**Box-stacking competition robot**

**Who and why**
- A school robotics team needs one robot a year for its season.
- It fetches boxes from the floor, turns them and stacks them in three-minute matches. Pupils assemble and service it with hand tools.

**What it must do**
- Take boxes of up to 3 kg: 150 to 300 mm high, 60 to 130 mm deep and up to 600 mm wide.
- Set them on a stack up to 700 mm high, lifting at 250 mm/s.
- Turn a lifted box a quarter turn either way.
- Drive in any direction without turning first, at 0.5 m/s or more with the box carried low.
- Start and stop without tipping when the box is fully raised.

**Safety**
- One red button stops everything.
- When power fails, the box stays held and raised and the robot brakes. A person can then free the box by hand.

**Limits**
- At the start of a match: at most 1,500 mm long and 1,500 mm high. It must pass an 850 mm door.
- At most 35 kg, as two people carry it.
- Dry indoor hall with a level floor.

**What it must fit**
- The team's 12 V lead battery, 151 x 65 x 94 mm, which leaves to be charged between matches.
- The team's controller, 143 x 142 x 30 mm, and power panel, 120 x 190 x 34 mm.

**Money and making**
- At most 2,500 euros for parts and outside work, beyond the kit above.
- A local sheet-metal and machine shop makes the pieces. One robot can't pay for moulds or dies, and the shop's deburring tumbler takes pieces up to 300 mm long.

# The design

**What the box asks of the robot**

1. **Loads.** The box weighs 3 x 9.81 = 29 N. Carriage, wrist and gripper come to about 6 kg, so the lift raises 9 x 9.81 = 88 N. I estimate 25 kg for the robot, 28 kg loaded.

2. **Rear weight against tipping.** The held box is centred up to 462 mm ahead of the front wheels and pulls forward with 29 x 0.462 = 13 N·m. Outriggers would stand where the box and stack stand. Instead, the winch and electrics go on a tray that sticks out behind the body: about 5 kg, 0.61 m behind the front wheels, gives 30 N·m back. The battery sits at the rear too.

**Moving sideways up to a stack**

3. **Four diagonal omni wheels.** Two driven wheels with castors can't slide sideways. With 100 mm wheels at 45 degrees and 110 rpm, the rim runs at 0.576 m/s and the robot at 0.576 x 1.41 = 0.81 m/s ahead. Rated torque of 1.5 N·m gives 4 x 30 x 0.71 = 85 N, while 1.5 m/s² asks 28 x 1.5 = 42 N.

4. **The gearbox only turns the wheel.** The wheel's middle is 45 mm from the gearbox face, too far out for a small gearbox's own bearings. A turned hub runs in two 6801 bearings, 9.5 mm between centres. With 100 N on a front wheel's outer row of rollers, 46.5 mm from the inner bearing, the outer one sees 100 x 46.5 / 9.5 = 490 N, about half its static rating of about 1 kN.

5. **Hung axles.** Each aluminium axle bar carries two complete drives and hangs on two M8 rods. Square tubes join the axles, and four short posts bolt them to the floor, so traction doesn't rest on the rods alone.

**A mast that fits under 1,500 mm**

6. **One fixed stage.** The gripper surrounds the box and must rise off it, to 700 + 300 = 1,000 mm. Travel of 1,050, bearing blocks of 110 and two 10 mm bumpers make posts of 1,180 mm. A telescopic mast would add joints for height that isn't needed. The posts are 30 mm slotted profile, 290 mm apart, with a tie and two rear braces.

7. **Round guides.** Four housed ball bushes run on two 10 mm shafts held at their ends. Box and gripper put 29 x 0.43 + 34 x 0.29 = 22 N·m on the carriage; over the 75 mm bush pitch that is 150 N a bush, against 372 N. Profiled rails would be stiffer, but cost more and need a straight seat. The price is droop.

8. **Cord winch.** A 12 mm screw with 10 mm lead would need 1,500 rpm for 250 mm/s, and whirls at about 1,000 rpm over 1.1 m between plain end bearings. A 2 mm cord on a 10 mm drum works at 6 mm radius. Two stages of 17:55 give 10.5:1, so the motor turns at about 4,200 of its 5,800 rpm. The drive is limited to 160 N against the 88 N load. A power-off brake of 2 N·m holds 2 / 0.006 = 333 N.

**Holding and turning the box**

9. **A frame lowered over the box.** It measures 740 x 370 mm. A jaw closes fore and aft against the padded front bar, with a gap from 147 down to 47 mm. A 16 mm air cylinder gives 121 N at 6 bar; with rubber friction of 0.7 on two faces that holds 169 N. Electric jaws would need a second self-locking drive on the gripper.

10. **Guides for an off-centre grip.** The cylinder stands 110 mm off the middle. A grip at the jaw's far end asks 121 x 0.445 / 2 = 27 N·m of each of two guides. Two LM12UU bushes, 60 mm apart, bear 598 x 0.06 = 36 N·m.

11. **Worm motor for the roll.** Frame and a centred box, about 6.5 kg, hang some 70 mm below the axis: 6.5 x 9.81 x 0.07 = 4.5 N·m when turned on end. A wiper motor gives 6 N·m, locks itself and is cheap. Its shaft only turns a spindle in two 6903 bearings, which carry the overhang. Posts stop it at 98 degrees each way.

**Losing power with a box in the air**

12. The red button is the main breaker. When it opens, the winch brake grips, the worm holds and the closed-centre valve shuts the cylinder's air in. Relays put a resistor across each wheel motor. A hand vent valve empties both cylinder ends through check valves.

**Making one robot without tooling**

- **Frames:** sawn 6063 profile, drilled or tapped only where a screw or key needs it. Hammer nuts let parts shift, and no jig or welding is needed.
- **Plates:** laser-cut aluminium; bearing seats are reamed afterwards.
- **Bent pieces:** 5052 for motor brackets and yoke; folded 1 mm galvanised sheet for braces and tie.
- **Turned pieces:** 7075 for hubs, spindle and large gears; C45 for winch shafts and pinions.
- **Bearing bosses:** dowel holes are reamed through boss and bracket together, so each pair stays together.
- **Plastic and wood:** ABS panels, printed PETG gear guard and tank clips, a plywood deck.
- **Edges:** pieces too long for the tumbler have handled edges broken with a cutter.
- **Bought:** motors, wheels, bearings, shafts, air parts, drivers, brake and sensors.

**Hoses and leads**

- The valve rides on the gripper, so only one 6 mm hose reaches it. It slides through an eye on the mast head.
- Three leads hang in a loop from post to carriage.
- Wheel leads pass the floor in rubber grommets.

**Assembly and service**

1. Screw the box frame and the mast posts together round the panels; add the wheels' relay board and the floor.
2. Fit battery, compressor, manifold and switch board.
3. Build each axle on the bench, hang it, bolt stays and posts, then tighten the rods' nuts.
4. Add tie and braces; thread the carriage on its shafts and close the mast.
5. Build the gripper and screw it to the wrist.
6. Build the tray on the bench, where the drum's shim is chosen and the brake gap set, and slide it on from the rear. Then clip on the air tank.
7. Reeve the cord, lay hoses and leads, and test with wheels raised.

The battery leaves by two wing nuts and a plug. Winch motor, brake and encoder come off without opening the gearbox.

**Check against the brief**

- **Box sizes:** met; gap 47 to 147 mm, 700 mm inside the frame. The tops of the front pads come down to about 105 mm above the floor, so they reach a 150 mm box, and the frame rises over a 300 mm one.
- **3 kg at 250 mm/s:** met by calculation at the present limit, 160 N against 88 N; to be tested with the slip clutch called for below.
- **700 mm stack:** met; the gripper's front rises to about 1,050 mm and so clears a 300 mm box set there.
- **Quarter turn:** missed, as a turned box can't be stacked; it turns 98 degrees each way in the air, for a centred box and with the wrist above about 420 mm. A box on end can't be set down, as the frame's side then lies under it; it has to be turned back first. Turned boxes are to be stacked, so before release both sides of the gripper must be open, with its front bar carried over the box and no part reaching below the narrowest one, whose width the team must name. Its stiffness and the wrist's torque are then to be worked out anew.
- **Any direction, 0.5 m/s:** met, 0.81 m/s ahead and 0.58 along a diagonal, where only two wheels drive.
- **No tipping:** to be tested for driving, and missed when the frame snags, as told below. I estimate it tips at 2.2 m/s² fully raised, so thrust there is limited to 31 N, or 31 / 28 = 1.1 m/s², and speed to 0.4 m/s.
- **Stop, hold, release:** provided as in 12; to be tested.
- **Size:** met, about 1,330 long, 1,330 high with its hose, and 740 wide, against 1,500, 1,500 and the door's 850.
- **35 kg:** to be weighed. The estimate is 25 kg; fasteners and leads may add a few kilos.
- **Three-minute match:** met; 30 A throughout uses 1.5 Ah, and at that rate the 7 Ah battery still gives about 2.5.
- **Dry hall:** met; the tray is open and the winch bearings have only shields.
- **Team's kit:** met; the battery pocket has 1.5 mm of play, and panel and controller fit between tray rails 270 mm apart.
- **Cost:** not costed. Sawn profile, plain shafts and the wiper motor serve it, but parts and outside work must be priced and added up against the 2,500 euros before release.
- **Hand tools:** met; keys, spanners and pliers do the assembly, and a bench vice presses the bearings and dowels home.

The trade-off I accept: the gripper's front may droop by up to 10 mm on the slim shafts.

What I don't accept: a snagged frame could lift the rear wheels at about 175 N of cord pull, close above the 160 N limit; the drive allows 210 N for a tenth of a second, so a tilt signal also stops the lift. Before release the winch needs a slip clutch between motor and gears that lifts the load but yields well below 175 N, as a lower current limit wouldn't hold back the rotor spinning at 4,200 rpm. Its setting and its place are still to be worked out: at the motor the load asks 88 x 0.006 / 10.5 = 0.05 N·m before the gears' losses and 175 N is only 0.10, the plates stand 30 mm apart, and the gears behind the clutch still run on. A test must show that the rear wheels stay down when the frame snags at full lifting speed. The model doesn't have either change yet: it still shows the gripper with closed sides and the winch without a slip clutch.

design.py (build123d, millimetres) builds the pieces and their assembly, and ends with product, the parts list, where each made piece names the folder of its shop programs. Its other words: bodies: what moves as one, the first standing still; joins: how the copies of a body hold; joints: a tree, each at 0 in the pose drawn; after: joints that move first; stops: copies that meet at the end of a range; couples: gears, screws, belts and cables; rolls: how it runs on the floor; cables: drawn only; order: each copy with the way it comes from, and how far; show: about six seconds of the product at work; along: threaded on before the wire is fixed; carries: the load of its use; yearly: how many are made in a year; spec: the ratings, loads, sizes and flows of such a product; drives: what moves each axis; tools: tool points with their payload; tolerances: datums, sizes and fits that matter, by piece. Part 1 of 5:

FILE: design.py
"""Competition lifter: four omni wheels, a two-post mast with a cord winch, a rolling wrist and an air gripper.

x runs to the rear from the backs of the posts, y to the far side, z up from the floor.
"""

import math
from collections import defaultdict, namedtuple
from contextlib import contextmanager

from build123d import *


X, Y, Z = Vector(1, 0, 0), Vector(0, 1, 0), Vector(0, 0, 1)
SIDES = (-1, 1)
UPWARD = (Align.CENTER, Align.CENTER, Align.MIN)

# Stock and screws
THIN, MIDDLE, THICK = 3, 4, 5  # aluminium sheet and plate
SEAT_PLAY, END_PLAY, JOURNAL_TIGHT = 0.01, 0.05, 0.01  # a bearing's outer ring slides in its seat, H7; only the inner one is pressed on, k5
PLATE_CORNER, PILOT_PLAY = 4, 0.2  # corners of cut plates; play of a pilot in a cut hole
CLEAR = {3: 3.4, 4: 4.5, 5: 5.5, 6: 6.6, 8: 9}  # clearance holes
G18, UNF_10 = 9.73, 4.83  # major diameters of the pipe thread G1/8 and of 10-32 UNF
PITCH = {3: 0.5, 4: 0.7, 5: 0.8, 6: 1, 8: 1.25, G18: 0.907, UNF_10: 0.794}
NUT = {3: (5.5, 2.4), 4: (7, 3.2), 5: (8, 4.7), 6: (10, 5.2), 8: (13, 6.8)}  # ISO 4032: across flats, height
LOCK_NUT_H = {3: 4, 4: 5, 5: 6.2, 6: 7}  # ISO 10511
BUTTON = {3: (5.7, 1.65, 2), 4: (7.6, 2.2, 2.5), 5: (9.5, 2.75, 3), 6: (10.5, 3.3, 4), 8: (14, 4.4, 5), UNF_10: (9.2, 2.6, 3.2)}  # ISO 7380 and ASME B18.3: head, height, key
CAP = {3: (5.5, 3, 2.5), 4: (7, 4, 3), 5: (8.5, 5, 4)}  # ISO 4762
WASHER_D, WASHER_BORE, WASHER_T = 15, 5.3, 1.2  # ISO 7093 M5
SMALL_WASHER = (4.3, 9, 0.8)  # ISO 7089 M4
Circlip = namedtuple("Circlip", "groove back lug")
CIRCLIP_12, CIRCLIP_17, CIRCLIP_T, CIRCLIP_SLOT = Circlip(11.5, 1.8, 3.3), Circlip(16.2, 2.3, 3.8), 1, 1.1  # DIN 471
P_CLIP_D, LOOP_CLIP_D, P_CLIP_W, P_CLIP_T, P_CLIP_SCREW, P_CLIP_END = 10, 13, 10, 1.2, 13, 18
LEAD_IN, REAMED_LEAD_IN = 0.4, 8  # chamfer of shafts and seats; reamed holes have it from this size up
SINK, SLEEVE_PLAY = 1, 0.2  # depth of a countersink; play of a distance sleeve on its shaft
EDGE_BREAK, HAT_BREAK = 0.3, 0.2  # chamfer of cut edges that a hand meets, less on the thin top-hat section; drawn only where it is turned

# Slotted profile: slot 6 of series 20 and slot 8 of series 30, for hammer nuts
Series = namedtuple("Series", "size opening lip room web core thread corner")
SERIES_20 = Series(size=20, opening=6.2, lip=1.5, room=12, web=1, core=7.8, thread=5, corner=1)
SERIES_30 = Series(size=30, opening=8.2, lip=2, room=17, web=1.3, core=11.4, thread=8, corner=2)
BAR, POST = SERIES_20.size, SERIES_30.size
POST_VOID, POST_VOID_PITCH = 3.6, 23.4  # hollows in the corners of series 30
END_THREAD = {5: 13, 8: 20}  # depth of the tapped ends
KEY_WAY = 4.2  # a key reaches through the bar to a screw head under its lips
ANGLE_LEG, ANGLE_HOLE = 25, 15  # 25 x 25 x 3 angle for brackets and lugs
BRACKET_W, LUG_W, LUG_PITCH = 16, 44, 28

# Box
BOX_L, BOX_W, BOX_H, BOX_Z = 490, 310, 270, 170
BOX_TOP = BOX_Z + BOX_H
SIDE_Y = (BOX_W - BAR) / 2  # centre of the side rails and posts
RAIL_Z = (BOX_Z + BAR / 2, BOX_TOP - BAR / 2)
END_X = (BAR / 2, BOX_L - BAR / 2)
SIDE_RAIL_L, CROSS_RAIL_L = BOX_L - 2 * BAR, BOX_W - 2 * BAR
PANEL_T, PANEL_IN = 1.5, 4.5  # the panels' edges lie in the slots
PANEL_H = BOX_H - 2 * BAR + 2 * PANEL_IN
TIE_W, TIE_T = 3.6, 1  # cable ties
RAIL_TIE_X, FLOOR_TIE_X, UPRIGHT_TIE_Z, HIGH_TIE_Z = (180, 440), (187, 270, 440), (250, 370), 483
POST_TIE_Z, TRAY_TIE_X, TIE_SLIT = (570, 890, 1075, 1170), 615, (TIE_W + 1.4, TIE_T + 1)
FLOOR_T, FLOOR_INSET, FLOOR_LAP, FLOOR_SCREW_X = 1.5, 3, 3, (130, 290, 450)  # its ends lap under the cross rails
FLOOR_WINDOW, FLOOR_WINDOW_AT, BATTERY_WINDOW = (210, 105), (235, 74), (41, 120)
FLOOR_GROMMET_X, GROMMET_HOLE, GROMMET_BORE = (118, 350), 25, 19
FLOOR_Z = BOX_Z - FLOOR_T
LAMP_X, LAMP_D, LAMP_H, LAMP_STUD = (75, 245, 410), 26, 28, 6

# Rods and axles
ROD_X, ROD_Y, ROD_L = (38, 370), BOX_W / 2 + ANGLE_HOLE, 630
AXLE_W, AXLE_H, AXLE_Z, AXLE_L = 25, 12, 98, (364, 390)
AXLE_SCREW_OFFSET, AXLE_SCREW_PITCH = 7, 30
AXLE_VOID, AXLE_VOID_PITCH, AXLE_VOIDS = 16, 20, 8  # lightening holes
AXLE_STAY_Y, AXLE_STAY_WALL, AXLE_STAY_CORNER = 100, 1.5, 2  # two square tubes join the axles, so the rods bend by 30 MPa at rest and 45 more at peak thrust
AXLE_STAY_Z, AXLE_STAY_L = AXLE_Z + AXLE_H, ROD_X[1] - ROD_X[0] + AXLE_W
AXLE_POST_L = FLOOR_Z - AXLE_STAY_Z - BAR  # four posts pass traction and knocks from the stays to the floor
AXLE_BOLTS = [(x, side * AXLE_STAY_Y) for x in ROD_X for side in SIDES]

# Wheel drives
WHEEL_D, WHEEL_W, WHEEL_DISH, WHEEL_BORE, WHEEL_PCD, WHEEL_SCREWS = 100, 38, 4, 20, 44, 6
ROLLERS, ROLLER_D, ROLLER_L, ROLLER_PIN = 9, 18, 19, 3  # in each of two rows
TRACK = (384, 446)
WHEEL_OUT = 45  # from the axle's screws to the wheel, fore and aft
GEARBOX_D, GEARBOX_L, CAN_L, GEARBOX_BOSS, GEARBOX_PCD = 36, 39.5, 57, 22, 28
MOTOR_SHAFT, MOTOR_FLAT, MOTOR_SHAFT_L = 8, 7, 20
WHEEL_ENCODER_D, WHEEL_ENCODER_L = 20, 12  # on the motor's tail
WHEEL_BEARING, WHEEL_BEARING_Z = (12, 21, 5), (5.5, 15)  # two 6801 carry the wheel; the gearbox only turns it
BOSS_D, BOSS_H, BOSS_LIP = 38, 16, 18
BOSS_DOWEL, BOSS_DOWEL_PITCH = (3, 8), 30  # they centre the boss on the gearbox's pilot; their holes run through bracket and boss in one pass
HUB_START, HUB_NECK, HUB_FLANGE_Z, HUB_FACE_Z, HUB_FLANGE_D, HUB_PILOT = 3, 14.5, 24, 30, 56, 3
HUB_PLAY, HUB_MOUTH, HUB_MOUTH_Z, HUB_DRILL, HUB_KEY_WAY = 0.1, 8.2, 5.5, 6, 6.5  # its D-shaped bore floats on the motor's shaft
WHEEL_Z = HUB_FACE_Z - WHEEL_DISH + WHEEL_W / 2  # from the gearbox's face to the wheel's middle
MOUNT_W, MOUNT_REACH, MOUNT_BELOW, MOUNT_CORNER = 70, 50, 26, 12
MOUNT_HOLE = 3.2
MOUNT_TOP = AXLE_Z - WHEEL_D / 2
MOUNT_SCREWS = [(side * AXLE_SCREW_PITCH / math.sqrt(2), WHEEL_Z - WHEEL_OUT * math.sqrt(2) - abs(side) * AXLE_SCREW_PITCH / math.sqrt(2)) for side in (-1, 0, 1)]

# Mast
POST_X, POST_Z, POST_L = -POST / 2, 105, 1180
POST_TOP = POST_Z + POST_L
GUIDE_X, GUIDE_D = -50, 10
FOOT_L, HEAD_L, HEAD_H = 105, 62, 15
TOP_ROD_X, TOP_ROD_D, TOP_ROD_Z = -32, 8, POST_TOP + HEAD_H / 2
SHEAVE_D, SHEAVE_ROOT, SHEAVE_W, SHEAVE_GROOVE, SHEAVE_BORE = 20, 14, 10, 3.5, 8.1  # the groove passes the cord's splice
KEEPER_W, KEEPER_H, KEEPER_CHEEK, KEEPER_GAP, SHEAVE_PLAY = 20, 25, 8, 0.5, 0.2  # its roof is too near the rim for the cord to pass
KEEPER_SLOT = SHEAVE_W + 2 * SHEAVE_PLAY
KEEPER_L = KEEPER_SLOT + 2 * KEEPER_CHEEK
HOSE_EYE, HOSE_EYE_WIRE, HOSE_EYE_L, HOSE_EYE_THREAD = 8, 3.5, 10, 8  # a screw eye M4 x 10 keeps the air hose on the far head and lets it slide
HOSE_EYE_X, HOSE_EYE_Y, HOSE_EYE_H = -56, -9, HOSE_EYE_L - HOSE_EYE_THREAD + HOSE_EYE_WIRE + HOSE_EYE / 2  # its middle, on the head
BUMPER_D, BUMPER_H = 22, 10
HAT_W, HAT_WEB, HAT_H, HAT_T = 35, 27, 7.5, 1  # top-hat section TS 35 x 7.5
HAT_SLOT, HAT_PITCH = 15, 25
BRACE_TOP_Z, BRACE_ANGLE, BRACE_TAB, BRACE_TAB_W, BRACE_HOLE, BRACE_BARE, BRACE_SLOTS = 1250, 23, 22, 20, 12, 15, 33
BRACE_L = (BRACE_TOP_Z - BOX_TOP) / math.cos(math.radians(BRACE_ANGLE))
MAST_TIE_Z, MAST_TIE_SLOTS = 955, 11
SENSOR_Z, SENSOR_SIZE, SENSOR_SEAT = (140, 1250), (30, 18, 5), 2  # set along the slot; the blocks pass 2 mm off

# Carriage
CARRIAGE_Z, BLOCK_PITCH = 585, 75
BLOCK_W, BLOCK_L, BLOCK_H, BLOCK_WING, BLOCK_AXIS, BLOCK_HOLES = 40, 35, 26, 21, 13, (28, 21)  # SC10UU
BLOCK_SPACER = 25
PLATE_X = GUIDE_X - BLOCK_AXIS - BLOCK_SPACER  # rear face of the carriage plate
WING_W, WING_H, BAND_H, TAB_W = 46, 112, 96, 44
WRIST_Z, WRIST_ROLL = 555, 7
CORD_D, CORD_LUG_Z, CORD_LUG_W, CORD_LUG_H, CORD_LUG_PITCH = 2, 610, 30, 15, 16
CORD_PIN_D, CORD_PIN_L, CORD_PIN_Z = 10, 6, CORD_LUG_Z + CORD_LUG_H / 2  # the cord's spliced eye lies round a sleeve of five cord diameters, behind a large washer
EYE_LEAN, SPLICE_D, SPLICE_THROAT, SPLICE_TOP = 20, 2.8, 14, 35  # from the pin; the tail is buried for 120 and lock-stitched, but drawn only so far
SLACK_SIZE, SLACK_MIDDLE, SLACK_PITCH = (27.8, 15.9, 10.3), (0, -12), (22.2, 10.3)  # V3 microswitch, placed from the cord
SLACK_SPACER, SLACK_LEVER = 10, (26, 0.4, 4.3)
SLACK_SCREWS = [(SLACK_MIDDLE[0] + side * SLACK_PITCH[0] / 2, SLACK_MIDDLE[1] + side * SLACK_PITCH[1] / 2) for side in SIDES]
LEAD_CLIP, POST_CLIP_Z = (62, 592), 680  # the clips at the ends of the leads' loop: y and z on the carriage, z on the far post
CORD_X = TOP_ROD_X - (SHEAVE_ROOT + CORD_D) / 2
CORD_LUG_L = CORD_X - PLATE_X - CORD_PIN_L / 2
LIFT_DOWN = POST_Z + BUMPER_H - (CARRIAGE_Z - (BLOCK_PITCH + BLOCK_L) / 2)
LIFT_UP = POST_TOP - BUMPER_H - (CARRIAGE_Z + (BLOCK_PITCH + BLOCK_L) / 2)

# Wrist; lengths run forward from the carriage plate's front face
WRIST_BEARING = (17, 30, 7)  # 6903
WRIST_PCD, HOUSING_FLANGE_D, HOUSING_FLANGE, HOUSING_D, HOUSING_L, HOUSING_BORE = 60, 76, 6, 40, 40, 26
SPIGOT_D, SPIGOT_H, SPIGOT_BORE, REAR_BEARING_Z = 38, 25, 32.1, -3  # the spigot passes the plate and takes the motor's neck
SPINDLE_TAIL, SPINDLE_SHOULDER, SPINDLE_FACE, SPINDLE_FLANGE_D, SPINDLE_FLANGE, SPINDLE_PCD = -17, 21, 48, 47, 6, 36
SPINDLE_PILOT_D, SPINDLE_PILOT, SPINDLE_RELIEF_D, SPINDLE_RELIEF = 12, 3, 16.8, (6, 31)
TANG, TANG_SLOT, TANG_DEPTH = 6, 6.1, 10  # the motor's shaft ends in a tang
WORM_CASE_D, WORM_BOSS_H, WORM_CASE_H, WORM_CAN_D, WORM_OFFSET = 104, 24, 24, 52, 55
WORM_NECK_D, WORM_NECK = 32, 10
STOP_D, STOP_L, DOG_R = 12, 30, 32  # a dog on the yoke meets a post under each of the housing's lower screws
WRIST_STOP = 120 - math.degrees(math.acos(((WRIST_PCD / 2) ** 2 + DOG_R**2 - STOP_D**2) / (WRIST_PCD * DOG_R)))  # 98 degrees each way from level
HOME_D, HOME_L, HOME_R, HOME_GAP, HOME_NUT = 8, 60, 47, 1, (13, 4)  # the home sensor sees the yoke's nose when the frame is level

# Gripper, before its roll: x as in the robot, y and z from the wrist axis
GRIP_W, GRIP_L, GRIP_REAR, GRIP_Z = 740, 370, -160, -70
GRIP_BAR_X = (GRIP_REAR - GRIP_L + BAR / 2, -290, GRIP_REAR - BAR / 2)
GRIP_TOP = GRIP_Z + BAR / 2
YOKE_X, YOKE_T, YOKE_W, YOKE_ABOVE, YOKE_CORNER, YOKE_BEND, YOKE_SCREW_Y = PLATE_X - THICK - SPINDLE_FACE, 6, 80, 28, 25, 8, 28
NOSE_W, NOSE_R, SPARE_SCREW_Y = 20, 54, -295
JAW_X, JAW_TOP, JAW_L, JAW_W, JAW_H, JAW_WALL, JAW_CORNER = -335, -50, 670, 20, 60, 1.5, 2
JAW_ROD_Y, JAW_ROD_Z, JAW_ROD_D, JAW_ROD_L, JAW_ROD_PLAY = (-120, 270), -94, 12, 235, 0.1  # the rods fill both bushes at full stroke, so their ends pass the rear bar
BUSH, BUSH_GLUE = (JAW_ROD_D, 21, 30), 0.02
GUIDE_TUBE_D, GUIDE_TUBE_L, GUIDE_TUBE_BORE, FINGER_GAP = 25, 90, 19, 25  # the bushes' housing ends a finger's room behind the open jaw
BUSH_FLANGE_D, BUSH_FLANGE, BUSH_PITCH = 44, 5, 35
STAND_X, STAND_W, STAND_PITCH, STAND_RIM, BUSH_STAND_TOP = GRIP_BAR_X[1] + BAR / 2, 44, 28, 18, -45  # the plates that carry the housings
RAM_X, RAM_Y, RAM_STROKE = -280, 110, 100
RAM_NOSE, RAM_NOSE_L, RAM_CAP_D, RAM_CAP, RAM_TUBE, RAM_BORE, RAM_BODY = 16, 17, 20, 12, 17.3, 16, 152  # ISO 6432, 16 x 100
RAM_ROD, RAM_OUT, RAM_THREAD, JAM_NUT_H = 6, 22, 16, 3
RAM_EYE, RAM_EYE_W, RAM_PIN = 9, 12, 6  # it swings on its rear eye and pushes through a ball, so the frame's give puts no side load on its rod
CLEVIS_L, CLEVIS_GAP, CLEVIS_T, CLEVIS_H, CLEVIS_R, CLEVIS_PITCH = 25, 12.1, 3, 27, 7, 15  # clevis foot for ISO 6432, 12 and 16
CLEVIS_W, CLEVIS_X = CLEVIS_GAP + 2 * CLEVIS_T, RAM_X + RAM_BODY + RAM_EYE
E_RING = (4, 9.3, 0.7, 3.3)  # DIN 6799: groove, outside, thickness, mouth
RAM_Z = GRIP_TOP + THICK + CLEVIS_H
JOINT_D, JOINT_L, JOINT_SOCKET, JOINT_STUD = 16, 20, 8, 12
JAW_TAB_W, JAW_TAB_Z, JAW_TAB_END = 26, (-62, -95), 12
PAD_T, SHORT_PAD_L, SHORT_PAD_Y, LONG_PAD_L, LONG_PAD_Y, PAD_LOBE = 4, 155, -272, 188, (-40, 160), (55, 34)
JAW_PAD_H, JAW_PAD_LOBE = 50, (20, 62)  # it reaches 30 below the front pads, so that it rights a box that leans
PAD_TIE_Y, HOSE_TIE_Y, HOSE = (-112, 154), -85, 6
VALVE_X, VALVE_BODY, VALVE_HOLES, VALVE_OUTLET, VALVE_EXHAUST = -240, (80, 27, 18), [(-8, -9), (8, -9)], 9.5, 16

# Tray
TRAY_X, TRAY_L, TRAY_Z, TRAY_H = 375, 400, 515, 2 * BAR
TRAY_SLOT_Z = TRAY_Z + TRAY_H - BAR / 2
LEG_X, STAY_X, STAY_L, STUD_X = 400, 386, 325, 721
BATTEN_W, BATTEN_H = 18, 25
DECK_T, DECK_X, DECK_SCREW_X = 6, 410, (505, 630, 755)
DECK_WINDOWS = (84, 150), (84, 110)  # under the fuse panel and the controller
DECK_HOLES, DECK_HOLE, DECK_BORE = [(433, -105), (433, 105)], 30, 24  # for the harness
Unit = namedtuple("Unit", "at size screws")  # a bought box: its middle, its outside, and its fixing points, all drawn as M4 inserts underneath
FUSE_PANEL = Unit((512, 5), (120, 190, 34), [(x, y) for x in (-50, 50) for y in (-85, 85)])
CONTROLLER = Unit((701, 62), (143, 142, 30), [(x, y) for x in (-50, 50) for y in (-50, 50)])
BREAKER = Unit((735, -95), (49, 74, 34), [(-15, -28), (15, 28)])
CONVERTER = Unit((745, -34), (56, 42, 26), [(-20, 0), (20, 0)])
WINCH_DRIVER = Unit((602, -65), (35, 64, 24), [(0, -25), (0, 25)])
WRIST_DRIVER = WINCH_DRIVER._replace(at=(602, 45))
WHEEL_DRIVERS = [Unit((668, y), (42, 48, 17), [(0, -16), (0, 16)]) for y in (-94, -38)]  # one for each axle
DECK_UNITS = (FUSE_PANEL, CONTROLLER, BREAKER, CONVERTER, WINCH_DRIVER, WRIST_DRIVER, *WHEEL_DRIVERS)
RADIO = Unit((599, 620), (92, 70, 25), [(-25, -15), (-25, 15)])  # upright: its middle is x, z
RADIO_PLATE_X, RADIO_PLATE_W, RADIO_PLATE_PITCH = 583, 48, 30
INSERT_DEPTH, SOCKET_H = 8, 6  # height of the terminals and keyed sockets on their lids
BOARD_T, BOARD_SPACER, BOARD_SPACER_D, BOARD_HOLE = 1.6, 6, 8, 3.2
WHEEL_BOARD = Unit((270, RAIL_Z[0] + 17), (160, 50), [(x, -17) for x in (-72, -36, 36, 72)])  # both boards stand upright in the box, with their middles in x and z
SWITCH_BOARD = Unit((305, RAIL_Z[1]), (200, 40), [(x, 0) for x in (-95, -55, -15, 27, 75)])
VH_PITCH, XH_PITCH = 3.96, 2.5  # JST sockets; their middles on the boards follow
WHEEL_SOCKETS, WHEEL_COILS = [(x, -17) for x in (54, 18, -18, -54)], (-72, -3)
SWITCH_SOCKETS, SWITCH_SIGNALS, SWITCH_SUPPLY = [(x, -12) for x in (-86, -71, -45, -35, -25)], (6, -12), (31, -12)
SENSOR_SOCKETS = [(x, 12) for x in (35, 47, 66, 87)]

# Winch
MODULE, PINION_TEETH, GEAR_TEETH, BACKLASH = 1.25, 17, 55, 0.1
CENTRES = MODULE * (PINION_TEETH + GEAR_TEETH) / 2
DRUM = (662, 600)  # x, z
CLUSTER = (DRUM[0], DRUM[1] + CENTRES)
CIM_ANGLE = -12
CIM = (CLUSTER[0] + CENTRES * math.cos(math.radians(CIM_ANGLE)), CLUSTER[1] + CENTRES * math.sin(math.radians(CIM_ANGLE)))
CIM_D, CIM_L, CIM_BOSS, CIM_SHAFT, CIM_SHAFT_L, CIM_PITCH = 63.5, 85, 19, 8, 32, 50.8  # Mini CIM, with two holes 10-32 UNF
CIM_SCREW_L = 12.7
CIM_SCREWS = [(CIM[0], CIM[1] + side * CIM_PITCH / 2) for side in SIDES]
MOTOR_RING_D, MOTOR_RING_L, MOTOR_RING_PLAY = 25, 4, 0.05  # it centres the motor in a hole that the pinion passes
WINCH_BEARING, BEARING_FLANGE = (10, 22, 6), (25, 1.5)  # F6900
DRUM_D, DRUM_L, WINDING_Y, WINDING_TURNS = WINCH_BEARING[0], 364, 35, 50
DRUM_GROUND = 9.97  # it slides through its bearings, whose inner rings retaining compound then holds
GEAR_GAP, END_FLOAT = 30, 0.4  # what lies between each shaft's bearings is so much shorter than its room
GEAR_Y = BOX_W / 2 + THICK + BEARING_FLANGE[1]  # outer face of the inner bearings
GEAR_ROOM = GEAR_GAP - 2 * BEARING_FLANGE[1]
RING_D, GEAR_BOSS, GEAR_FACE, GEAR_HUB_D, GEAR_HUB, PIN_D = 13.5, 1, 8, 16, 8, 3
GEAR_VOID, GEAR_VOID_PCD, GEAR_VOIDS = 14, 42, 6  # lightening holes
GEAR_STACK = GEAR_ROOM - END_FLOAT
SHIM_BORE, SHIM_D, SHIM_T = 10.06, 16, 0.3  # DIN 988; its thickness is chosen at assembly to leave the drum 0.1 of float at most, for the brake's air gap
GEAR_L = GEAR_BOSS + GEAR_FACE + GEAR_HUB
GEAR_PIN_Z = GEAR_L - GEAR_HUB / 2
CLUSTER_D = WINCH_BEARING[0] + JOURNAL_TIGHT
CLUSTER_COLLAR, PINION_FACE, PINION_START, KEY, KEY_DEPTH, KEY_L = 0.5, 9, 7, 2, 1.2, 10
BRAKE_D, BRAKE_L, BRAKE_GAP, BRAKE_DISC, BRAKE_PCD, BRAKE_HUB_D, BRAKE_HUB_L = 45, 20, 0.2, 5, 54, 18, 34  # holds the lift with the power off
BRAKE_EAR_D, BRAKE_EAR, BRAKE_KEY, BRAKE_KEY_DEPTH, BRAKE_KEY_Z = 8, 3, 3, 1.8, 27  # keyway for DIN 6885 3 x 3
MAGNET_D, MAGNET_H, MAGNET_HOLE, MAGNET_SUNK = 6, 2.5, 6.1, 1.5
HOLDER_D, HOLDER_H, HOLDER_STEM = 9, 6, 4  # an aluminium holder keeps the magnet 4.5 off the steel of the cluster shaft
ENCODER = Unit((-6, 0), (34, 22, 8), [(-11, y) for y in (-6.5, 6.5)])  # reads the magnet; placed from the cluster's axis
GEARBOX_OUTLINE = [(612, 535), (770, 535), (786, 570), (786, 594), (734, 664), (715, 664), (706, 694), (630, 694), (612, 655)]
GEARBOX_SPACERS = [(628, 672), (636, 685), (698, 684), (704, 589), (622, 573), (722, 578)]
GEARBOX_DOWEL, GEARBOX_DOWELS = (6, 40), [(620, 622), (715, 601)]  # they keep the bearing seats of the two plates in line
GEARBOX_FEET_X, GEARBOX_SPARE_HOLES, KEY_HOLE, HEAD_HOLE = (632, 695, 755), [(750, 584)], 8, 10
GUARD_OUTLINE = [(612, 558), (732, 558), (732, 660), *GEARBOX_OUTLINE[5:]]
GUARD_WALL, GUARD_H, GUARD_EYE, GUARD_BORE = 2, GEAR_GAP - 0.3, 19, 10.5
MOTOR_PLATE_OUTLINE = [*GUARD_OUTLINE[:2], (742, 600), (742, 655), (708, 694), *GEARBOX_OUTLINE[7:]]
PILLOW_W, PILLOW_TOP, PILLOW_PITCH, PILLOW_SPARE_Z = 54, 620, 36, (575, 612)

# Battery and air supply
BATTERY = Unit((415, 0), (65, 151, 94), [(0, -86), (0, 86)])  # the standard case of 12 V 7 Ah
CRADLE, CRADLE_PLAY, BATTERY_ROD_L = (86, 194), 1.5, 125
BATTERY_SOCKET = Unit((279, 0), (48, 35, 16), [(2, y) for y in (-9.5, 9.5)])  # SB50; the battery leaves with the other half, to be charged
PLUG_LAP = 15
BATTERY_FUSE = Unit((410, -113), (60, 24, 26), [(-22, 0), (22, 0)])
MAIN_CLIP_X = 430
COMPRESSOR = Unit((68, 0), (54, 150, 115), [(x, y) for x in (-21, 21) for y in (-50, 30)])
COMPRESSOR_FOOT = 10
RELAY = Unit((175, 0), (28, 28, 26), [(-7, 0), (7, 0)])
TANK_D, TANK_L, TANK_X, TANK_Y, TANK_Z = 64, 300, 290, 210, 485
CLIP_W, CLIP_WALL, CLIP_FOOT, CLIP_EAR, CLIP_EAR_T, CLIP_SLIT, CLIP_ACCESS = 18, 4, 5, 14, 5, 2, 10.5
MANIFOLD_X, MANIFOLD_L, MANIFOLD_W, MANIFOLD_H, MANIFOLD_FOOT = 92, 86, 20, 30, 8
MANIFOLD_PORTS, MANIFOLD_SCREWS, GALLERY_Z, GALLERY_D, PORT_DEPTH = (20, 43, 67), (31, 55), 17, 7, 7
REGULATOR_SLOT, VENT_SLOT = 27, 31  # the slot of the near brace that takes each one's lower screw
REGULATOR_BODY = 36

# Drilled holes: mouth, direction, diameter, depth, "tap", "ream" or "sink", and how deep a blind thread is drilled
Bore = namedtuple("Bore", "at along d depth finish drilled", defaults=[None, None])


def core_size(thread):
    return {8: 6.8, G18: 8.8}.get(thread, round(thread - PITCH[thread], 1))


def spots(unit):
    return [(unit.at[0] + x, unit.at[1] + y) for x, y in unit.screws]


def across(z, size=BAR, d=CLEAR[5]):
    return Bore((-size / 2, 0, z), (1, 0, 0), d, size)


def tapped_ends(length, d=5, ends=(0, 1), y=0):
    return [Bore((0, y, end * length), (0, 0, 1 - 2 * end), d, END_THREAD[d], "tap") for end in ends]


def tapped_circle(pcd, count, d, z, depth, start=0):
    turns = [math.radians(start + 360 * k / count) for k in range(count)]
    return [Bore((pcd / 2 * math.cos(a), pcd / 2 * math.sin(a), z), (0, 0, -1), d, depth, "tap") for a in turns]


def axle_holes(end):
    rods = [Bore((0, side * ROD_Y, AXLE_H), (0, 0, -1), 8, AXLE_H, "tap") for side in SIDES]
    outer = TRACK[end] / 2 - WHEEL_OUT
    stays = [Bore((0, side * AXLE_STAY_Y, AXLE_H), (0, 0, -1), 5, AXLE_H, "tap") for side in SIDES]
    voids = [Bore((0, (k - (AXLE_VOIDS - 1) / 2) * AXLE_VOID_PITCH, AXLE_H), (0, 0, -1), AXLE_VOID, AXLE_H) for k in range(AXLE_VOIDS)]
    return rods + stays + voids + [Bore((-AXLE_SCREW_OFFSET, side * y, 0), (0, 0, 1), 5, AXLE_H, "tap") for side in SIDES for y in (outer, outer - AXLE_SCREW_PITCH)]


REAR_UPRIGHT_L, LEG_L, GRIP_BAR_L = TRAY_Z - BOX_Z, TRAY_Z - BOX_TOP, GRIP_W - 2 * BAR
POST_HOLES = [across(z - POST_Z, POST) for z in RAIL_Z] + [Bore((-POST / 2, 0, z - POST_Z), (1, 0, 0), CAP[5][0] + 0.5, SERIES_30.lip) for z in RAIL_Z] + tapped_ends(POST_L, 8)
FRONT_UPRIGHT_HOLES = [across(z - BOX_Z) for z in RAIL_Z]
REAR_UPRIGHT_HOLES = [across(z - BOX_Z, d=KEY_WAY) for z in RAIL_Z] + tapped_ends(REAR_UPRIGHT_L, ends=[1])
SIDE_RAIL_HOLES = tapped_ends(SIDE_RAIL_L)
LEG_HOLES = tapped_ends(LEG_L, ends=[1])
GRIP_BAR_HOLES = tapped_ends(GRIP_BAR_L)
GRIP_SIDE_HOLES = [across(x - GRIP_REAR + GRIP_L, d=KEY_WAY) for x in GRIP_BAR_X]
TRAY_RAIL_HOLES = [
    *(Bore((0, TRAY_H / 2, x - TRAY_X), (0, -1, 0), KEY_WAY, TRAY_H) for x in (LEG_X, END_X[1])),
    Bore((-BAR / 2, BAR / 2, STAY_X - TRAY_X), (1, 0, 0), CLEAR[5], BAR),
    *tapped_ends(TRAY_L, ends=[1], y=-BAR / 2),
]
AXLE_STAY_HOLES = [Bore((x, 0, BAR), (0, 0, -1), CLEAR[5], BAR) for x in ROD_X]
AXLE_POST_HOLES = [Bore((0, 0, AXLE_POST_L), (0, 0, -1), CLEAR[5], AXLE_POST_L)]
BRACKET_HOLES = [Bore((ANGLE_HOLE, 0, 0), (0, 1, 0), CLEAR[5], THIN), Bore((0, ANGLE_HOLE, 0), (1, 0, 0), CLEAR[5], THIN)]
LUG_HOLES = [*(Bore((ANGLE_HOLE, 0, side * LUG_PITCH / 2), (0, 1, 0), CLEAR[5], THIN) for side in SIDES), Bore((0, ANGLE_HOLE, 0), (1, 0, 0), 8.5, THIN)]
HEAD_HOLES = [
    Bore((POST_X, 0, HEAD_H), (0, 0, -1), CLEAR[8], HEAD_H),
    Bore((GUIDE_X, 0, HEAD_H), (0, 0, -1), GUIDE_D, HEAD_H, "ream"),
    Bore((TOP_ROD_X, -POST / 2, HEAD_H / 2), (0, 1, 0), TOP_ROD_D, POST, "ream"),
    Bore((HOSE_EYE_X, HOSE_EYE_Y, HEAD_H), (0, 0, -1), 4, 10, "tap", 12),
    Bore((-HEAD_L, 0, HEAD_H / 2), (1, 0, 0), 4, HEAD_L + GUIDE_X - GUIDE_D / 2 + 1, "tap"),
    Bore((TOP_ROD_X, POST / 2 - 6, HEAD_H), (0, 0, -1), 4, HEAD_H / 2 - TOP_ROD_D / 2 + 1, "tap"),
]
KEEPER_HOLES = [
    Bore((0, -KEEPER_L / 2, 0), (0, 1, 0), TOP_ROD_D, KEEPER_L, "ream"),
    *(Bore((-KEEPER_W / 2, side * (KEEPER_L - KEEPER_CHEEK) / 2, 0), (1, 0, 0), 4, (KEEPER_W - TOP_ROD_D) / 2 + 1, "tap") for side in SIDES),
]
BOSS_HOLES = [hole._replace(d=CLEAR[3], finish=None) for hole in tapped_circle(GEARBOX_PCD, 4, 3, MIDDLE + BOSS_H, BOSS_H, 45)]
BOSS_DOWEL_HOLES = [Bore((side * BOSS_DOWEL_PITCH / 2, 0, 0), (0, 0, 1), BOSS_DOWEL[0], MIDDLE + BOSS_H, "ream") for side in SIDES]
MOUNT_HOLES = [
    *(hole._replace(at=(*hole.at[:2], 0), along=(0, 0, 1), d=MOUNT_HOLE, depth=MIDDLE) for hole in BOSS_HOLES),
    Bore((0, 0, 0), (0, 0, 1), GEARBOX_BOSS, MIDDLE, "ream"),
]
HUB_HOLES = [
    *tapped_circle(WHEEL_PCD, WHEEL_SCREWS, 4, HUB_FACE_Z, HUB_FACE_Z - HUB_FLANGE_Z, 30),
    *(Bore((*hole.at[:2], HUB_FACE_Z), (0, 0, -1), HUB_KEY_WAY, HUB_FACE_Z - HUB_FLANGE_Z) for hole in BOSS_HOLES),  # the motor's screws pass through these
]
CARRIAGE_HOLES = [Bore((LEAD_CLIP[0] + P_CLIP_SCREW, LEAD_CLIP[1], THICK), (0, 0, -1), 4, THICK, "tap")]
CORD_LUG_HOLES = [
    *(Bore((0, side * CORD_LUG_PITCH / 2, CORD_LUG_H / 2), (1, 0, 0), 5, 13, "tap", 15) for side in SIDES),
    Bore((CORD_LUG_L, 0, CORD_LUG_H / 2), (-1, 0, 0), 5, 15, "tap", 17),
    *(Bore((CORD_X - PLATE_X + y, -x, CORD_LUG_H), (0, 0, -1), 3, 7, "tap", 9) for x, y in SLACK_SCREWS),
]
HOUSING_HOLES = [hole._replace(d=CLEAR[6], finish=None) for hole in tapped_circle(WRIST_PCD, 3, 6, HOUSING_FLANGE, HOUSING_FLANGE)]
SPINDLE_HOLES = tapped_circle(SPINDLE_PCD, 4, 5, SPINDLE_FACE, SPINDLE_FLANGE, 45)
TANG_SCREW = Bore((0, SPINDLE_RELIEF_D / 2, SPINDLE_TAIL + TANG_DEPTH / 2), (0, -1, 0), 4, (SPINDLE_RELIEF_D - TANG) / 2, "tap")
TANG_ACCESS = Bore((0, SPIGOT_D / 2, TANG_SCREW.at[2]), (0, -1, 0), HEAD_HOLE, SPIGOT_D / 4)
YOKE_HOLES = [Bore((VALVE_X + y, -x, GRIP_TOP + YOKE_T), (0, 0, -1), 3, YOKE_T, "tap") for x, y in VALVE_HOLES]
BUSH_STAND_HOLES = [Bore((side * BUSH_PITCH / 2, JAW_ROD_Z, THICK), (0, 0, -1), 4, THICK, "tap") for side in SIDES]
BUSH_FLANGE_Z = STAND_X + THICK - JAW_X - FINGER_GAP
BUSH_HOUSING_HOLES = [Bore((side * BUSH_PITCH / 2, 0, BUSH_FLANGE_Z + BUSH_FLANGE), (0, 0, -1), CLEAR[4], BUSH_FLANGE) for side in SIDES]
CYLINDER_STAND_HOLES = [Bore((CLEVIS_X + side * CLEVIS_PITCH / 2, 0, THICK), (0, 0, -1), 5, THICK, "tap") for side in SIDES]
JAW_HOLES = [
    *(Bore((JAW_X, y, JAW_ROD_Z), (-1, 0, 0), JAW_ROD_D + JAW_ROD_PLAY, JAW_WALL) for y in JAW_ROD_Y),
    *(Bore((JAW_X - JAW_W, y, JAW_ROD_Z), (1, 0, 0), CLEAR[6], JAW_WALL) for y in JAW_ROD_Y),
    *(Bore((JAW_X, RAM_Y, z), (-1, 0, 0), CLEAR[4], JAW_WALL) for z in JAW_TAB_Z),
    *(Bore((JAW_X - JAW_W, RAM_Y, z), (1, 0, 0), KEY_HOLE, JAW_WALL) for z in JAW_TAB_Z),
]
BATTEN_HOLES = [Bore((0, side * SIDE_Y, BAR / 2), (1, 0, 0), CLEAR[5], BATTEN_W) for side in SIDES]
GEAR_HOLES = [
    Bore((GEAR_HUB_D / 2, 0, GEAR_PIN_Z), (-1, 0, 0), PIN_D, GEAR_HUB_D),
    *(hole._replace(finish=None) for hole in tapped_circle(GEAR_VOID_PCD, GEAR_VOIDS, GEAR_VOID, GEAR_BOSS + GEAR_FACE, GEAR_FACE)),
]
PINION_HOLES = [Bore((0, GEAR_HUB_D / 2, PINION_FACE + GEAR_HUB / 2), (0, -1, 0), 4, (GEAR_HUB_D - CIM_SHAFT) / 2 + 1, "tap")]
CLUSTER_HOLES = [Bore((DRUM_D / 2, 0, GEAR_STACK - GEAR_PIN_Z), (-1, 0, 0), PIN_D, DRUM_D)]
CLUSTER_END = GEAR_STACK + WINCH_BEARING[2]  # both shafts are measured from GEAR_Y
DRUM_END = GEAR_ROOM + WINCH_BEARING[2] + BRAKE_HUB_L
DRUM_HOLES = [Bore((DRUM_D / 2, 0, GEAR_PIN_Z), (-1, 0, 0), PIN_D, DRUM_D), Bore((DRUM_D / 2, 0, WINDING_Y + (WINDING_TURNS - 1) * CORD_D - GEAR_Y), (-1, 0, 0), 2.5, DRUM_D)]
GEARBOX_HOLES = [
    *(Bore((x, z, 0), (0, 0, 1), WINCH_BEARING[1], THICK, "ream") for x, z in (DRUM, CLUSTER)),
    *(Bore((x, z, 0), (0, 0, 1), GEARBOX_DOWEL[0], THICK, "ream") for x, z in GEARBOX_DOWELS),
]
BRAKE_SCREWS = [hole.at[:2] for hole in tapped_circle(BRAKE_PCD, 3, 3, 0, THICK, 90)]
MOTOR_PLATE_HOLES = [
    *(hole._replace(at=(*hole.at[:2], THICK), along=(0, 0, -1)) for hole in GEARBOX_HOLES),
    *(Bore((x, z, THICK), (0, 0, -1), 5, THICK, "tap") for x, z in GEARBOX_SPACERS),
    *(Bore((axis[0] + x, axis[1] + z, 0), (0, 0, 1), 3, THICK, "tap") for axis, points in ((DRUM, BRAKE_SCREWS), (CLUSTER, spots(ENCODER))) for x, z in points),
    Bore((*CIM, 0), (0, 0, 1), MOTOR_RING_D, THICK, "ream"),
]
PILLOW_HOLES = GEARBOX_HOLES[:1]
MANIFOLD_HOLES = [
    *(Bore((end * MANIFOLD_L, 0, GALLERY_Z), (1 - 2 * end, 0, 0), GALLERY_D, MANIFOLD_L / 2 + 5) for end in (0, 1)),
    *(Bore((x, 0, MANIFOLD_H), (0, 0, -1), GALLERY_D, MANIFOLD_H - GALLERY_Z - 0.5) for x in MANIFOLD_PORTS),
    *(Bore((x, 0, MANIFOLD_H), (0, 0, -1), G18, PORT_DEPTH, "tap", PORT_DEPTH + 2) for x in MANIFOLD_PORTS),
    *(Bore((end * MANIFOLD_L, 0, GALLERY_Z), (1 - 2 * end, 0, 0), G18, PORT_DEPTH, "tap", PORT_DEPTH + 2) for end in (0, 1)),
    *(Bore((x, MANIFOLD_W / 2, MANIFOLD_FOOT), (0, -1, 0), CLEAR[5], MANIFOLD_W) for x in MANIFOLD_SCREWS),
]


# ---------------------------------------------------------------- features that several pieces share


def at(point, z=Z, x=None):
    """A place, by its origin and the directions of its z and x."""
    return Location(Plane(origin=point, x_dir=x, z_dir=z))


def drill(holes):
    for hole in holes:
        with Locations(at(hole.at, hole.along)):
            Cylinder(hole.d / 2, hole.depth, align=UPWARD, mode=Mode.SUBTRACT)
            if hole.finish == "ream" and hole.d >= REAMED_LEAD_IN:
                Cone(hole.d / 2 + LEAD_IN, hole.d / 2, LEAD_IN, align=UPWARD, mode=Mode.SUBTRACT)
            if hole.finish == "sink":
                Cone(hole.d / 2 + SINK, hole.d / 2, SINK, align=UPWARD, mode=Mode.SUBTRACT)
        if hole.drilled:
            blind_hole(core_size(hole.d), hole.drilled, hole.at, hole.along)


def blind_hole(d, depth, point, along):
    """It ends in the drill's point."""
    peg(d, depth, point, along, Mode.SUBTRACT)
    with Locations(at(Vector(point) + Vector(along) * depth, along)):
        Cone(d / 2, 0, 0.3 * d, align=UPWARD, mode=Mode.SUBTRACT)


def key_seat(width, floor, z):
    """For a round-ended key on +x of a shaft along z."""
    with BuildSketch(Plane.YZ.offset(floor)) as slot:
        with Locations((0, z)):
            SlotOverall(KEY_L, width, rotation=90)
    extrude(slot.sketch, amount=width, mode=Mode.SUBTRACT)


def sleeve(bore, outside, length):
    with BuildPart() as tube:
        peg(outside, length)
        peg(bore, length, mode=Mode.SUBTRACT)
        lead_in(bore, length, -Z)
    return tube.part


def lead_in(d, z, inward=Z):
    """The chamfer at the mouth of a bore along z."""
    with Locations(at((0, 0, z), inward)):
        Cone(d / 2 + LEAD_IN, d / 2, LEAD_IN, align=UPWARD, mode=Mode.SUBTRACT)


def circles(d, points, mode=Mode.SUBTRACT):
    with Locations(*points):
        Circle(d / 2, mode=mode)


def block(size, point=(0, 0, 0), mode=Mode.ADD):
    """A box that stands on the point."""
    with Locations(point):
        Box(*size, align=UPWARD, mode=mode)


def peg(d, length, point=(0, 0, 0), along=Z, mode=Mode.ADD):
    """A cylinder that starts at the point."""
    with Locations(at(point, along)):
        Cylinder(d / 2, length, align=UPWARD, mode=mode)


def hexagon(flats, z=0):
    with BuildSketch(Plane.XY.offset(z)) as sketch:
        RegularPolygon(flats / 2, 6, major_radius=False)
    return sketch.sketch


def half_section(points):
    """The outline of a turned piece, from (diameter, z) corners."""
    with BuildSketch(Plane.XZ) as sketch:
        with BuildLine():
            Polyline([(d / 2, z) for d, z in points], close=True)
        make_face()
    return sketch.sketch


def profile_section(series, cells=1):
    """Slotted profile: one square cell, or two above each other with a hollow between them."""
    half, core = series.size / 2, series.core / 2
    flank = [(series.opening / 2, half), (series.opening / 2, half - series.lip), (series.room / 2, half - series.lip), (series.room / 2, series.room / 2 + series.web), (core - series.web, core)]
    slot = [(-u, v) for u, v in flank] + flank[::-1]
    with BuildSketch() as section:
        RectangleRounded(series.size, cells * series.size, series.corner)
        for y, turns in [(0, (0, 90, 180, 270))] if cells == 1 else [(half, (0, 90, 270)), (-half, (90, 180, 270))]:
            with Locations(*(Location((0, y), turn) for turn in turns)):
                Polygon(*slot, align=None, mode=Mode.SUBTRACT)
            circles(core_size(series.thread), [(0, y)])
        if cells == 2:
            wide, narrow = half - series.lip, core - series.web
            waist = [(narrow, core - half), (wide, wide + series.web - half), (wide, half - wide - series.web), (narrow, half - core)]
            Polygon(*waist, *((-u, -v) for u, v in waist), align=None, mode=Mode.SUBTRACT)
        if series is SERIES_30:
            with GridLocations(POST_VOID_PITCH, POST_VOID_PITCH, 2, 2):
                RectangleRounded(POST_VOID, POST_VOID, 0.6, mode=Mode.SUBTRACT)
    return section.sketch


def sawn_profile(series, length, holes=(), cells=1):
    with BuildPart() as bar:
        extrude(profile_section(series, cells), amount=length, dir=Z)
        drill(holes)
    return bar.part


def sawn_angle(width, holes):
    with BuildPart() as angle:
        with BuildSketch():
            Rectangle(ANGLE_LEG, THIN, align=Align.MIN)
            Rectangle(THIN, ANGLE_LEG, align=Align.MIN)
        extrude(amount=width / 2, both=True)
        drill(holes)
    return angle.part


def bent_section(path, t, plane, inside=None):
    """Sheet seen on edge: one face follows the path, the metal lies to its left, and each bend has an inner radius of t unless one is given."""
    path = [Vector(*p) for p in path]
    ways = [(b - a).normalized() for a, b in zip(path, path[1:])]
    lefts = [Z.cross(way) for way in ways]
    mitres = [lefts[0], *((a + b) / (1 + a.dot(b)) for a, b in zip(lefts, lefts[1:])), lefts[-1]]
    back = [p + m * t for p, m in zip(path, mitres)]
    with BuildSketch(plane) as section:
        Polygon(*((p.X, p.Y) for p in path + back[::-1]), align=None)
        for k in range(1, len(path) - 1):
            outer, inner = (path[k], back[k]) if ways[k - 1].cross(ways[k]).Z > 0 else (back[k], path[k])
            for corner, radius in ((outer, (inside or t) + t), (inner, inside or t)):
                fillet(section.vertices().sort_by_distance(corner)[0], radius)
    return section.sketch


def hat_section(x):
    web, lip, top = HAT_WEB / 2, HAT_W / 2, HAT_H - HAT_T
    return bent_section([(-lip, top), (-web, top), (-web, 0), (web, 0), (web, top), (lip, top)], HAT_T, Plane.YZ.offset(x))


def tip_d(teeth):
    return MODULE * (teeth + 2)


def teeth_section(teeth, z):
    """Involute teeth of 20 degrees, one of them on +x."""
    pitch, pressure = MODULE * teeth / 2, math.radians(20)
    base, tip, root = pitch * math.cos(pressure), tip_d(teeth) / 2, pitch - 1.25 * MODULE

    def polar(r, turn):
        return (r * math.cos(turn), r * math.sin(turn))

    def half_tooth(r):
        a = math.acos(min(base / r, 1))
        return (math.pi * MODULE / 2 - BACKLASH) / (2 * pitch) + math.tan(pressure) - pressure - (math.tan(a) - a)

    foot, step = max(base, root), 2 * math.pi / teeth
    radii = (foot, (foot + tip) / 2, tip)
    edges = []
    for turn in (k * step for k in range(teeth)):
        rising, falling = ([polar(r, turn + side * half_tooth(r)) for r in radii] for side in SIDES)
        edges += [Edge.make_three_point_arc(*rising), Edge.make_three_point_arc(rising[2], polar(tip, turn), falling[2]), Edge.make_three_point_arc(*falling[::-1])]
        gap = [polar(root, turn + half_tooth(foot)), polar(root, turn + step / 2), polar(root, turn + step - half_tooth(foot))]
        edges.append(Edge.make_three_point_arc(*gap))
        if foot > root:
            edges += [Edge.make_line(falling[0], gap[0]), Edge.make_line(gap[2], polar(foot, turn + step - half_tooth(foot)))]
    return Pos(0, 0, z) * Face(Wire(edges))


# ---------------------------------------------------------------- box


def make_front_upright():
    return sawn_profile(SERIES_20, BOX_H, FRONT_UPRIGHT_HOLES)


def make_rear_upright():
    return sawn_profile(SERIES_20, REAR_UPRIGHT_L, REAR_UPRIGHT_HOLES)


def make_side_rail():
    return sawn_profile(SERIES_20, SIDE_RAIL_L, SIDE_RAIL_HOLES)


def make_cross_rail():
    return sawn_profile(SERIES_20, CROSS_RAIL_L)


def make_corner_bracket():
    return sawn_angle(BRACKET_W, BRACKET_HOLES)


def make_rod_lug():
    return sawn_angle(LUG_W, LUG_HOLES)

def panel(opening, top_ties, floor_ties, tied_ends):
    """A panel about its middle, with slits for the ties beside the rails."""
    middle = BOX_Z + BOX_H / 2
    with BuildPart() as sheet:
        with BuildSketch():
            Rectangle(opening + 2 * PANEL_IN, PANEL_H)
            with Locations(*((x, level * (BOX_H / 2 - BAR - TIE_T / 2)) for level, ties in ((1, top_ties), (-1, floor_ties)) for x in ties)):
                Rectangle(*TIE_SLIT, mode=Mode.SUBTRACT)
            with Locations(*((end * (opening - TIE_T) / 2, z - middle) for end in tied_ends for z in UPRIGHT_TIE_Z)):
                Rectangle(*TIE_SLIT[::-1], mode=Mode.SUBTRACT)
        extrude(amount=PANEL_T)
    return sheet.part


def make_side_panel():
    return panel(SIDE_RAIL_L, [x - BOX_L / 2 for x in RAIL_TIE_X], [x - BOX_L / 2 for x in FLOOR_TIE_X], [1])


def make_end_panel():
    return panel(CROSS_RAIL_L, [0], [], SIDES)


def make_floor_plate():
    with BuildPart() as floor:
        with BuildSketch():
            with Locations((BOX_L / 2, 0)):
                RectangleRounded(SIDE_RAIL_L + 2 * FLOOR_LAP, BOX_W - 2 * FLOOR_INSET, 5)
            with Locations(*((FLOOR_WINDOW_AT[0], side * FLOOR_WINDOW_AT[1]) for side in SIDES)):
                RectangleRounded(*FLOOR_WINDOW, 15, mode=Mode.SUBTRACT)
            with Locations(BATTERY.at):
                RectangleRounded(*BATTERY_WINDOW, 15, mode=Mode.SUBTRACT)
            circles(CLEAR[5], [(x, side * SIDE_Y) for x in FLOOR_SCREW_X + LAMP_X for side in SIDES] + spots(BATTERY) + AXLE_BOLTS)
            circles(CLEAR[4], spots(COMPRESSOR) + spots(RELAY) + spots(BATTERY_FUSE))
            circles(CLEAR[3], spots(BATTERY_SOCKET))
            with Locations(*((x, side * (CROSS_RAIL_L - TIE_T) / 2) for x in FLOOR_TIE_X for side in SIDES)):
                Rectangle(TIE_SLIT[0], THIN, mode=Mode.SUBTRACT)
            circles(GROMMET_HOLE, [(x, 0) for x in FLOOR_GROMMET_X])
        extrude(amount=FLOOR_T)
    return floor.part


def make_battery_cradle():
    with BuildPart() as cradle:
        with BuildSketch():
            RectangleRounded(*CRADLE, 12)
            RectangleRounded(BATTERY.size[0] + CRADLE_PLAY, BATTERY.size[1] + CRADLE_PLAY, 1, mode=Mode.SUBTRACT)
            circles(CLEAR[5], BATTERY.screws)
        extrude(amount=DECK_T)
    return cradle.part


def make_battery_bar():
    with BuildPart() as bar:
        with BuildSketch():
            RectangleRounded(BAR, 2 * BATTERY.screws[1][1] + BAR, 4)
            circles(CLEAR[5], BATTERY.screws)
        extrude(amount=THICK)
    return bar.part


# ---------------------------------------------------------------- axles and wheel drives


def axle(end):
    with BuildPart() as bar:
        block((AXLE_W, AXLE_L[end], AXLE_H))
        drill(axle_holes(end))
    return bar.part


def make_front_axle():
    return axle(0)


def make_rear_axle():
    return axle(1)


def make_axle_stay():
    """It lies on z = 0, with x as in the robot."""
    with BuildPart() as stay:
        with BuildSketch(Plane.YZ.offset(ROD_X[0] - AXLE_W / 2)):
            with Locations((0, BAR / 2)):
                RectangleRounded(BAR, BAR, AXLE_STAY_CORNER)
                RectangleRounded(BAR - 2 * AXLE_STAY_WALL, BAR - 2 * AXLE_STAY_WALL, AXLE_STAY_CORNER - AXLE_STAY_WALL, mode=Mode.SUBTRACT)
        extrude(amount=AXLE_STAY_L)
        drill(AXLE_STAY_HOLES)
    return stay.part


def make_axle_post():
    return sawn_profile(SERIES_20, AXLE_POST_L, AXLE_POST_HOLES)


def make_motor_bracket():
    """z is the wheel's axis and y is up; the gearbox's face lies on z = 0. Either slanting pair of top holes takes the axle."""
    with BuildPart() as bracket:
        side_view = bent_section([(MOUNT_TOP, -MOUNT_REACH), (MOUNT_TOP, MIDDLE), (-MOUNT_BELOW, MIDDLE)], MIDDLE, Plane.YZ)
        extrude(side_view, amount=MOUNT_W / 2, both=True)
        fillet(bracket.edges().filter_by(Axis.Z).group_by(Axis.Y)[0], MOUNT_CORNER)
        fillet(bracket.edges().filter_by(Axis.Y).group_by(Axis.Z)[0], PLATE_CORNER)
        drill([*MOUNT_HOLES, *BOSS_DOWEL_HOLES, *(Bore((x, MOUNT_TOP, z), (0, -1, 0), CLEAR[5], MIDDLE) for x, z in MOUNT_SCREWS)])
    return bracket.part


def seat(bearing, shoulder, mouth, inward, sunk=0):
    d, width = bearing[1] + SEAT_PLAY, bearing[2] + sunk + END_PLAY
    return [(d + 2 * LEAD_IN, mouth), (d, mouth + inward * LEAD_IN), (d, mouth + inward * width), (shoulder, mouth + inward * width)]


HUB_SHOULDER = MIDDLE + BOSS_H
BOSS_RIM = [(BOSS_D - 2 * LEAD_IN, HUB_SHOULDER), (BOSS_D, HUB_SHOULDER - LEAD_IN)]
BOSS_SEAT, BOSS_BACK_SEAT = seat(WHEEL_BEARING, BOSS_LIP, HUB_SHOULDER, -1), seat(WHEEL_BEARING, BOSS_LIP, MIDDLE, 1, WHEEL_BEARING_Z[0] - MIDDLE)


def make_bearing_boss():
    with BuildPart() as boss:
        revolve(half_section([*BOSS_BACK_SEAT[::-1], (BOSS_D, MIDDLE), *BOSS_RIM[::-1], *BOSS_SEAT]), Axis.Z)
        drill(BOSS_HOLES + BOSS_DOWEL_HOLES)
    return boss.part


HUB_SPACER = (WHEEL_BEARING[0] + SLEEVE_PLAY, HUB_NECK, WHEEL_BEARING_Z[1] - WHEEL_BEARING_Z[0] - WHEEL_BEARING[2])  # the second bearing is pressed against it


def make_hub_spacer():
    return sleeve(*HUB_SPACER)


HUB_JOURNAL, SPINDLE_JOURNAL = WHEEL_BEARING[0] + JOURNAL_TIGHT, WRIST_BEARING[0] + JOURNAL_TIGHT
HUB_INBOARD = [(HUB_JOURNAL - 2 * LEAD_IN, HUB_START), (HUB_JOURNAL, HUB_START + LEAD_IN), (HUB_JOURNAL, HUB_SHOULDER), (HUB_NECK, HUB_SHOULDER), (HUB_NECK, HUB_FLANGE_Z), (HUB_FLANGE_D, HUB_FLANGE_Z)]
HUB_OUTBOARD = [(WHEEL_BORE - 0.1 - 2 * LEAD_IN, HUB_FACE_Z + HUB_PILOT), (WHEEL_BORE - 0.1, HUB_FACE_Z + HUB_PILOT - LEAD_IN), (WHEEL_BORE - 0.1, HUB_FACE_Z), (HUB_FLANGE_D, HUB_FACE_Z)]


def circlip_groove(circlip, z):
    """Below the ring of a bearing that starts at z."""
    with BuildSketch(Plane.XY.offset(z)) as ring:
        Circle(circlip.groove / 2 + 1)
        Circle(circlip.groove / 2, mode=Mode.SUBTRACT)
    extrude(ring.sketch, amount=-CIRCLIP_SLOT, mode=Mode.SUBTRACT)


def hub_bore():
    with BuildSketch() as section:
        Circle((MOTOR_SHAFT + HUB_PLAY) / 2)
        with Locations((MOTOR_FLAT - (MOTOR_SHAFT - HUB_PLAY) / 2, 0)):
            Rectangle(MOTOR_SHAFT, MOTOR_SHAFT, align=(Align.MIN, Align.CENTER), mode=Mode.SUBTRACT)
    return section.sketch


def make_wheel_hub():
    end = HUB_FACE_Z + HUB_PILOT
    mouth = [(HUB_DRILL, HUB_MOUTH_Z + 0.3 * (HUB_MOUTH - HUB_DRILL)), (HUB_MOUTH, HUB_MOUTH_Z), (HUB_MOUTH, HUB_START)]
    with BuildPart() as hub:
        revolve(half_section([*mouth, *HUB_INBOARD, *HUB_OUTBOARD[::-1], (HUB_DRILL, end)]), Axis.Z)
        extrude(hub_bore(), amount=end, dir=Z, mode=Mode.SUBTRACT)
        lead_in(HUB_MOUTH, HUB_START)
        circlip_groove(CIRCLIP_12, WHEEL_BEARING_Z[0])
        drill(HUB_HOLES)
    return hub.part


# ---------------------------------------------------------------- mast


def make_post():
    return sawn_profile(SERIES_30, POST_L, POST_HOLES)


def make_foot_plate():
    with BuildPart() as foot:
        with BuildSketch():
            with Locations((-FOOT_L / 2, 0)):
                RectangleRounded(FOOT_L, POST, 2)
            circles(CLEAR[8], [(POST_X, 0)])
            circles(CLEAR[5], [(GUIDE_X, 0)])
        extrude(amount=THICK)
    return foot.part


def make_mast_head():
    with BuildPart() as head:
        block((HEAD_L, POST, HEAD_H), (-HEAD_L / 2, 0, 0))
        drill(HEAD_HOLES)
    return head.part


def make_sheave():
    rim, flank = (SHEAVE_W - SHEAVE_GROOVE) / 2, (SHEAVE_W + SHEAVE_GROOVE) / 2
    with BuildPart() as sheave:
        revolve(half_section([(SHEAVE_BORE, 0), (SHEAVE_D, 0), (SHEAVE_D, rim), (SHEAVE_ROOT, rim), (SHEAVE_ROOT, flank), (SHEAVE_D, flank), (SHEAVE_D, SHEAVE_W), (SHEAVE_BORE, SHEAVE_W)]), Axis.Z)
        lead_in(SHEAVE_BORE, SHEAVE_W, -Z)
    return sheave.part


KEEPER_DEPTH = SHEAVE_D + KEEPER_GAP


def make_sheave_keeper():
    """A fork over the sheave, about the top rod's axis."""
    with BuildPart() as keeper:
        block((KEEPER_W, KEEPER_L, KEEPER_H), (0, 0, -SHEAVE_D / 2))
        block((KEEPER_W, KEEPER_SLOT, KEEPER_DEPTH), (0, 0, -SHEAVE_D / 2), Mode.SUBTRACT)
        drill(KEEPER_HOLES)
    return keeper.part


def make_bumper():
    with BuildPart() as ring:
        with BuildSketch():
            Circle(BUMPER_D / 2)
            Circle(GUIDE_D / 2 - 0.2, mode=Mode.SUBTRACT)  # it grips the guide shaft
        extrude(amount=BUMPER_H)
    return ring.part


def slot_x(length, count):
    return [length / 2 + (k - (count - 1) / 2) * HAT_PITCH for k in range(count)]


def make_brace():
    """Top-hat section along x, open toward +z; the web runs on as a tab at each end."""
    up, down = math.radians(BRACE_ANGLE), math.radians(90 - BRACE_ANGLE)
    top, foot = Vector(-math.cos(up), 0, math.sin(up)), Vector(math.cos(down), 0, math.sin(down))
    with BuildPart() as brace:
        extrude(hat_section(BRACE_BARE), amount=BRACE_L - 2 * BRACE_BARE, dir=X)
        side_view = bent_section([(top.X * BRACE_TAB, top.Z * BRACE_TAB), (0, 0), (BRACE_L, 0), (BRACE_L + foot.X * BRACE_TAB, foot.Z * BRACE_TAB)], HAT_T, Plane.XZ)
        extrude(side_view, amount=BRACE_TAB_W / 2, both=True)
        with BuildSketch():
            with Locations(*((x, 0) for x in slot_x(BRACE_L, BRACE_SLOTS))):
                SlotOverall(HAT_SLOT, CLEAR[5])
        extrude(amount=HAT_T, mode=Mode.SUBTRACT)
        drill([Bore(top * BRACE_HOLE, Y.cross(top), CLEAR[5], HAT_T), Bore(X * BRACE_L + foot * BRACE_HOLE, foot.cross(Y), CLEAR[5], HAT_T)])
    return brace.part


MAST_TIE_L = 2 * SIDE_Y + POST
MAST_TIE_HOLES = [(POST / 2, 0), (MAST_TIE_L - POST / 2, 0)]
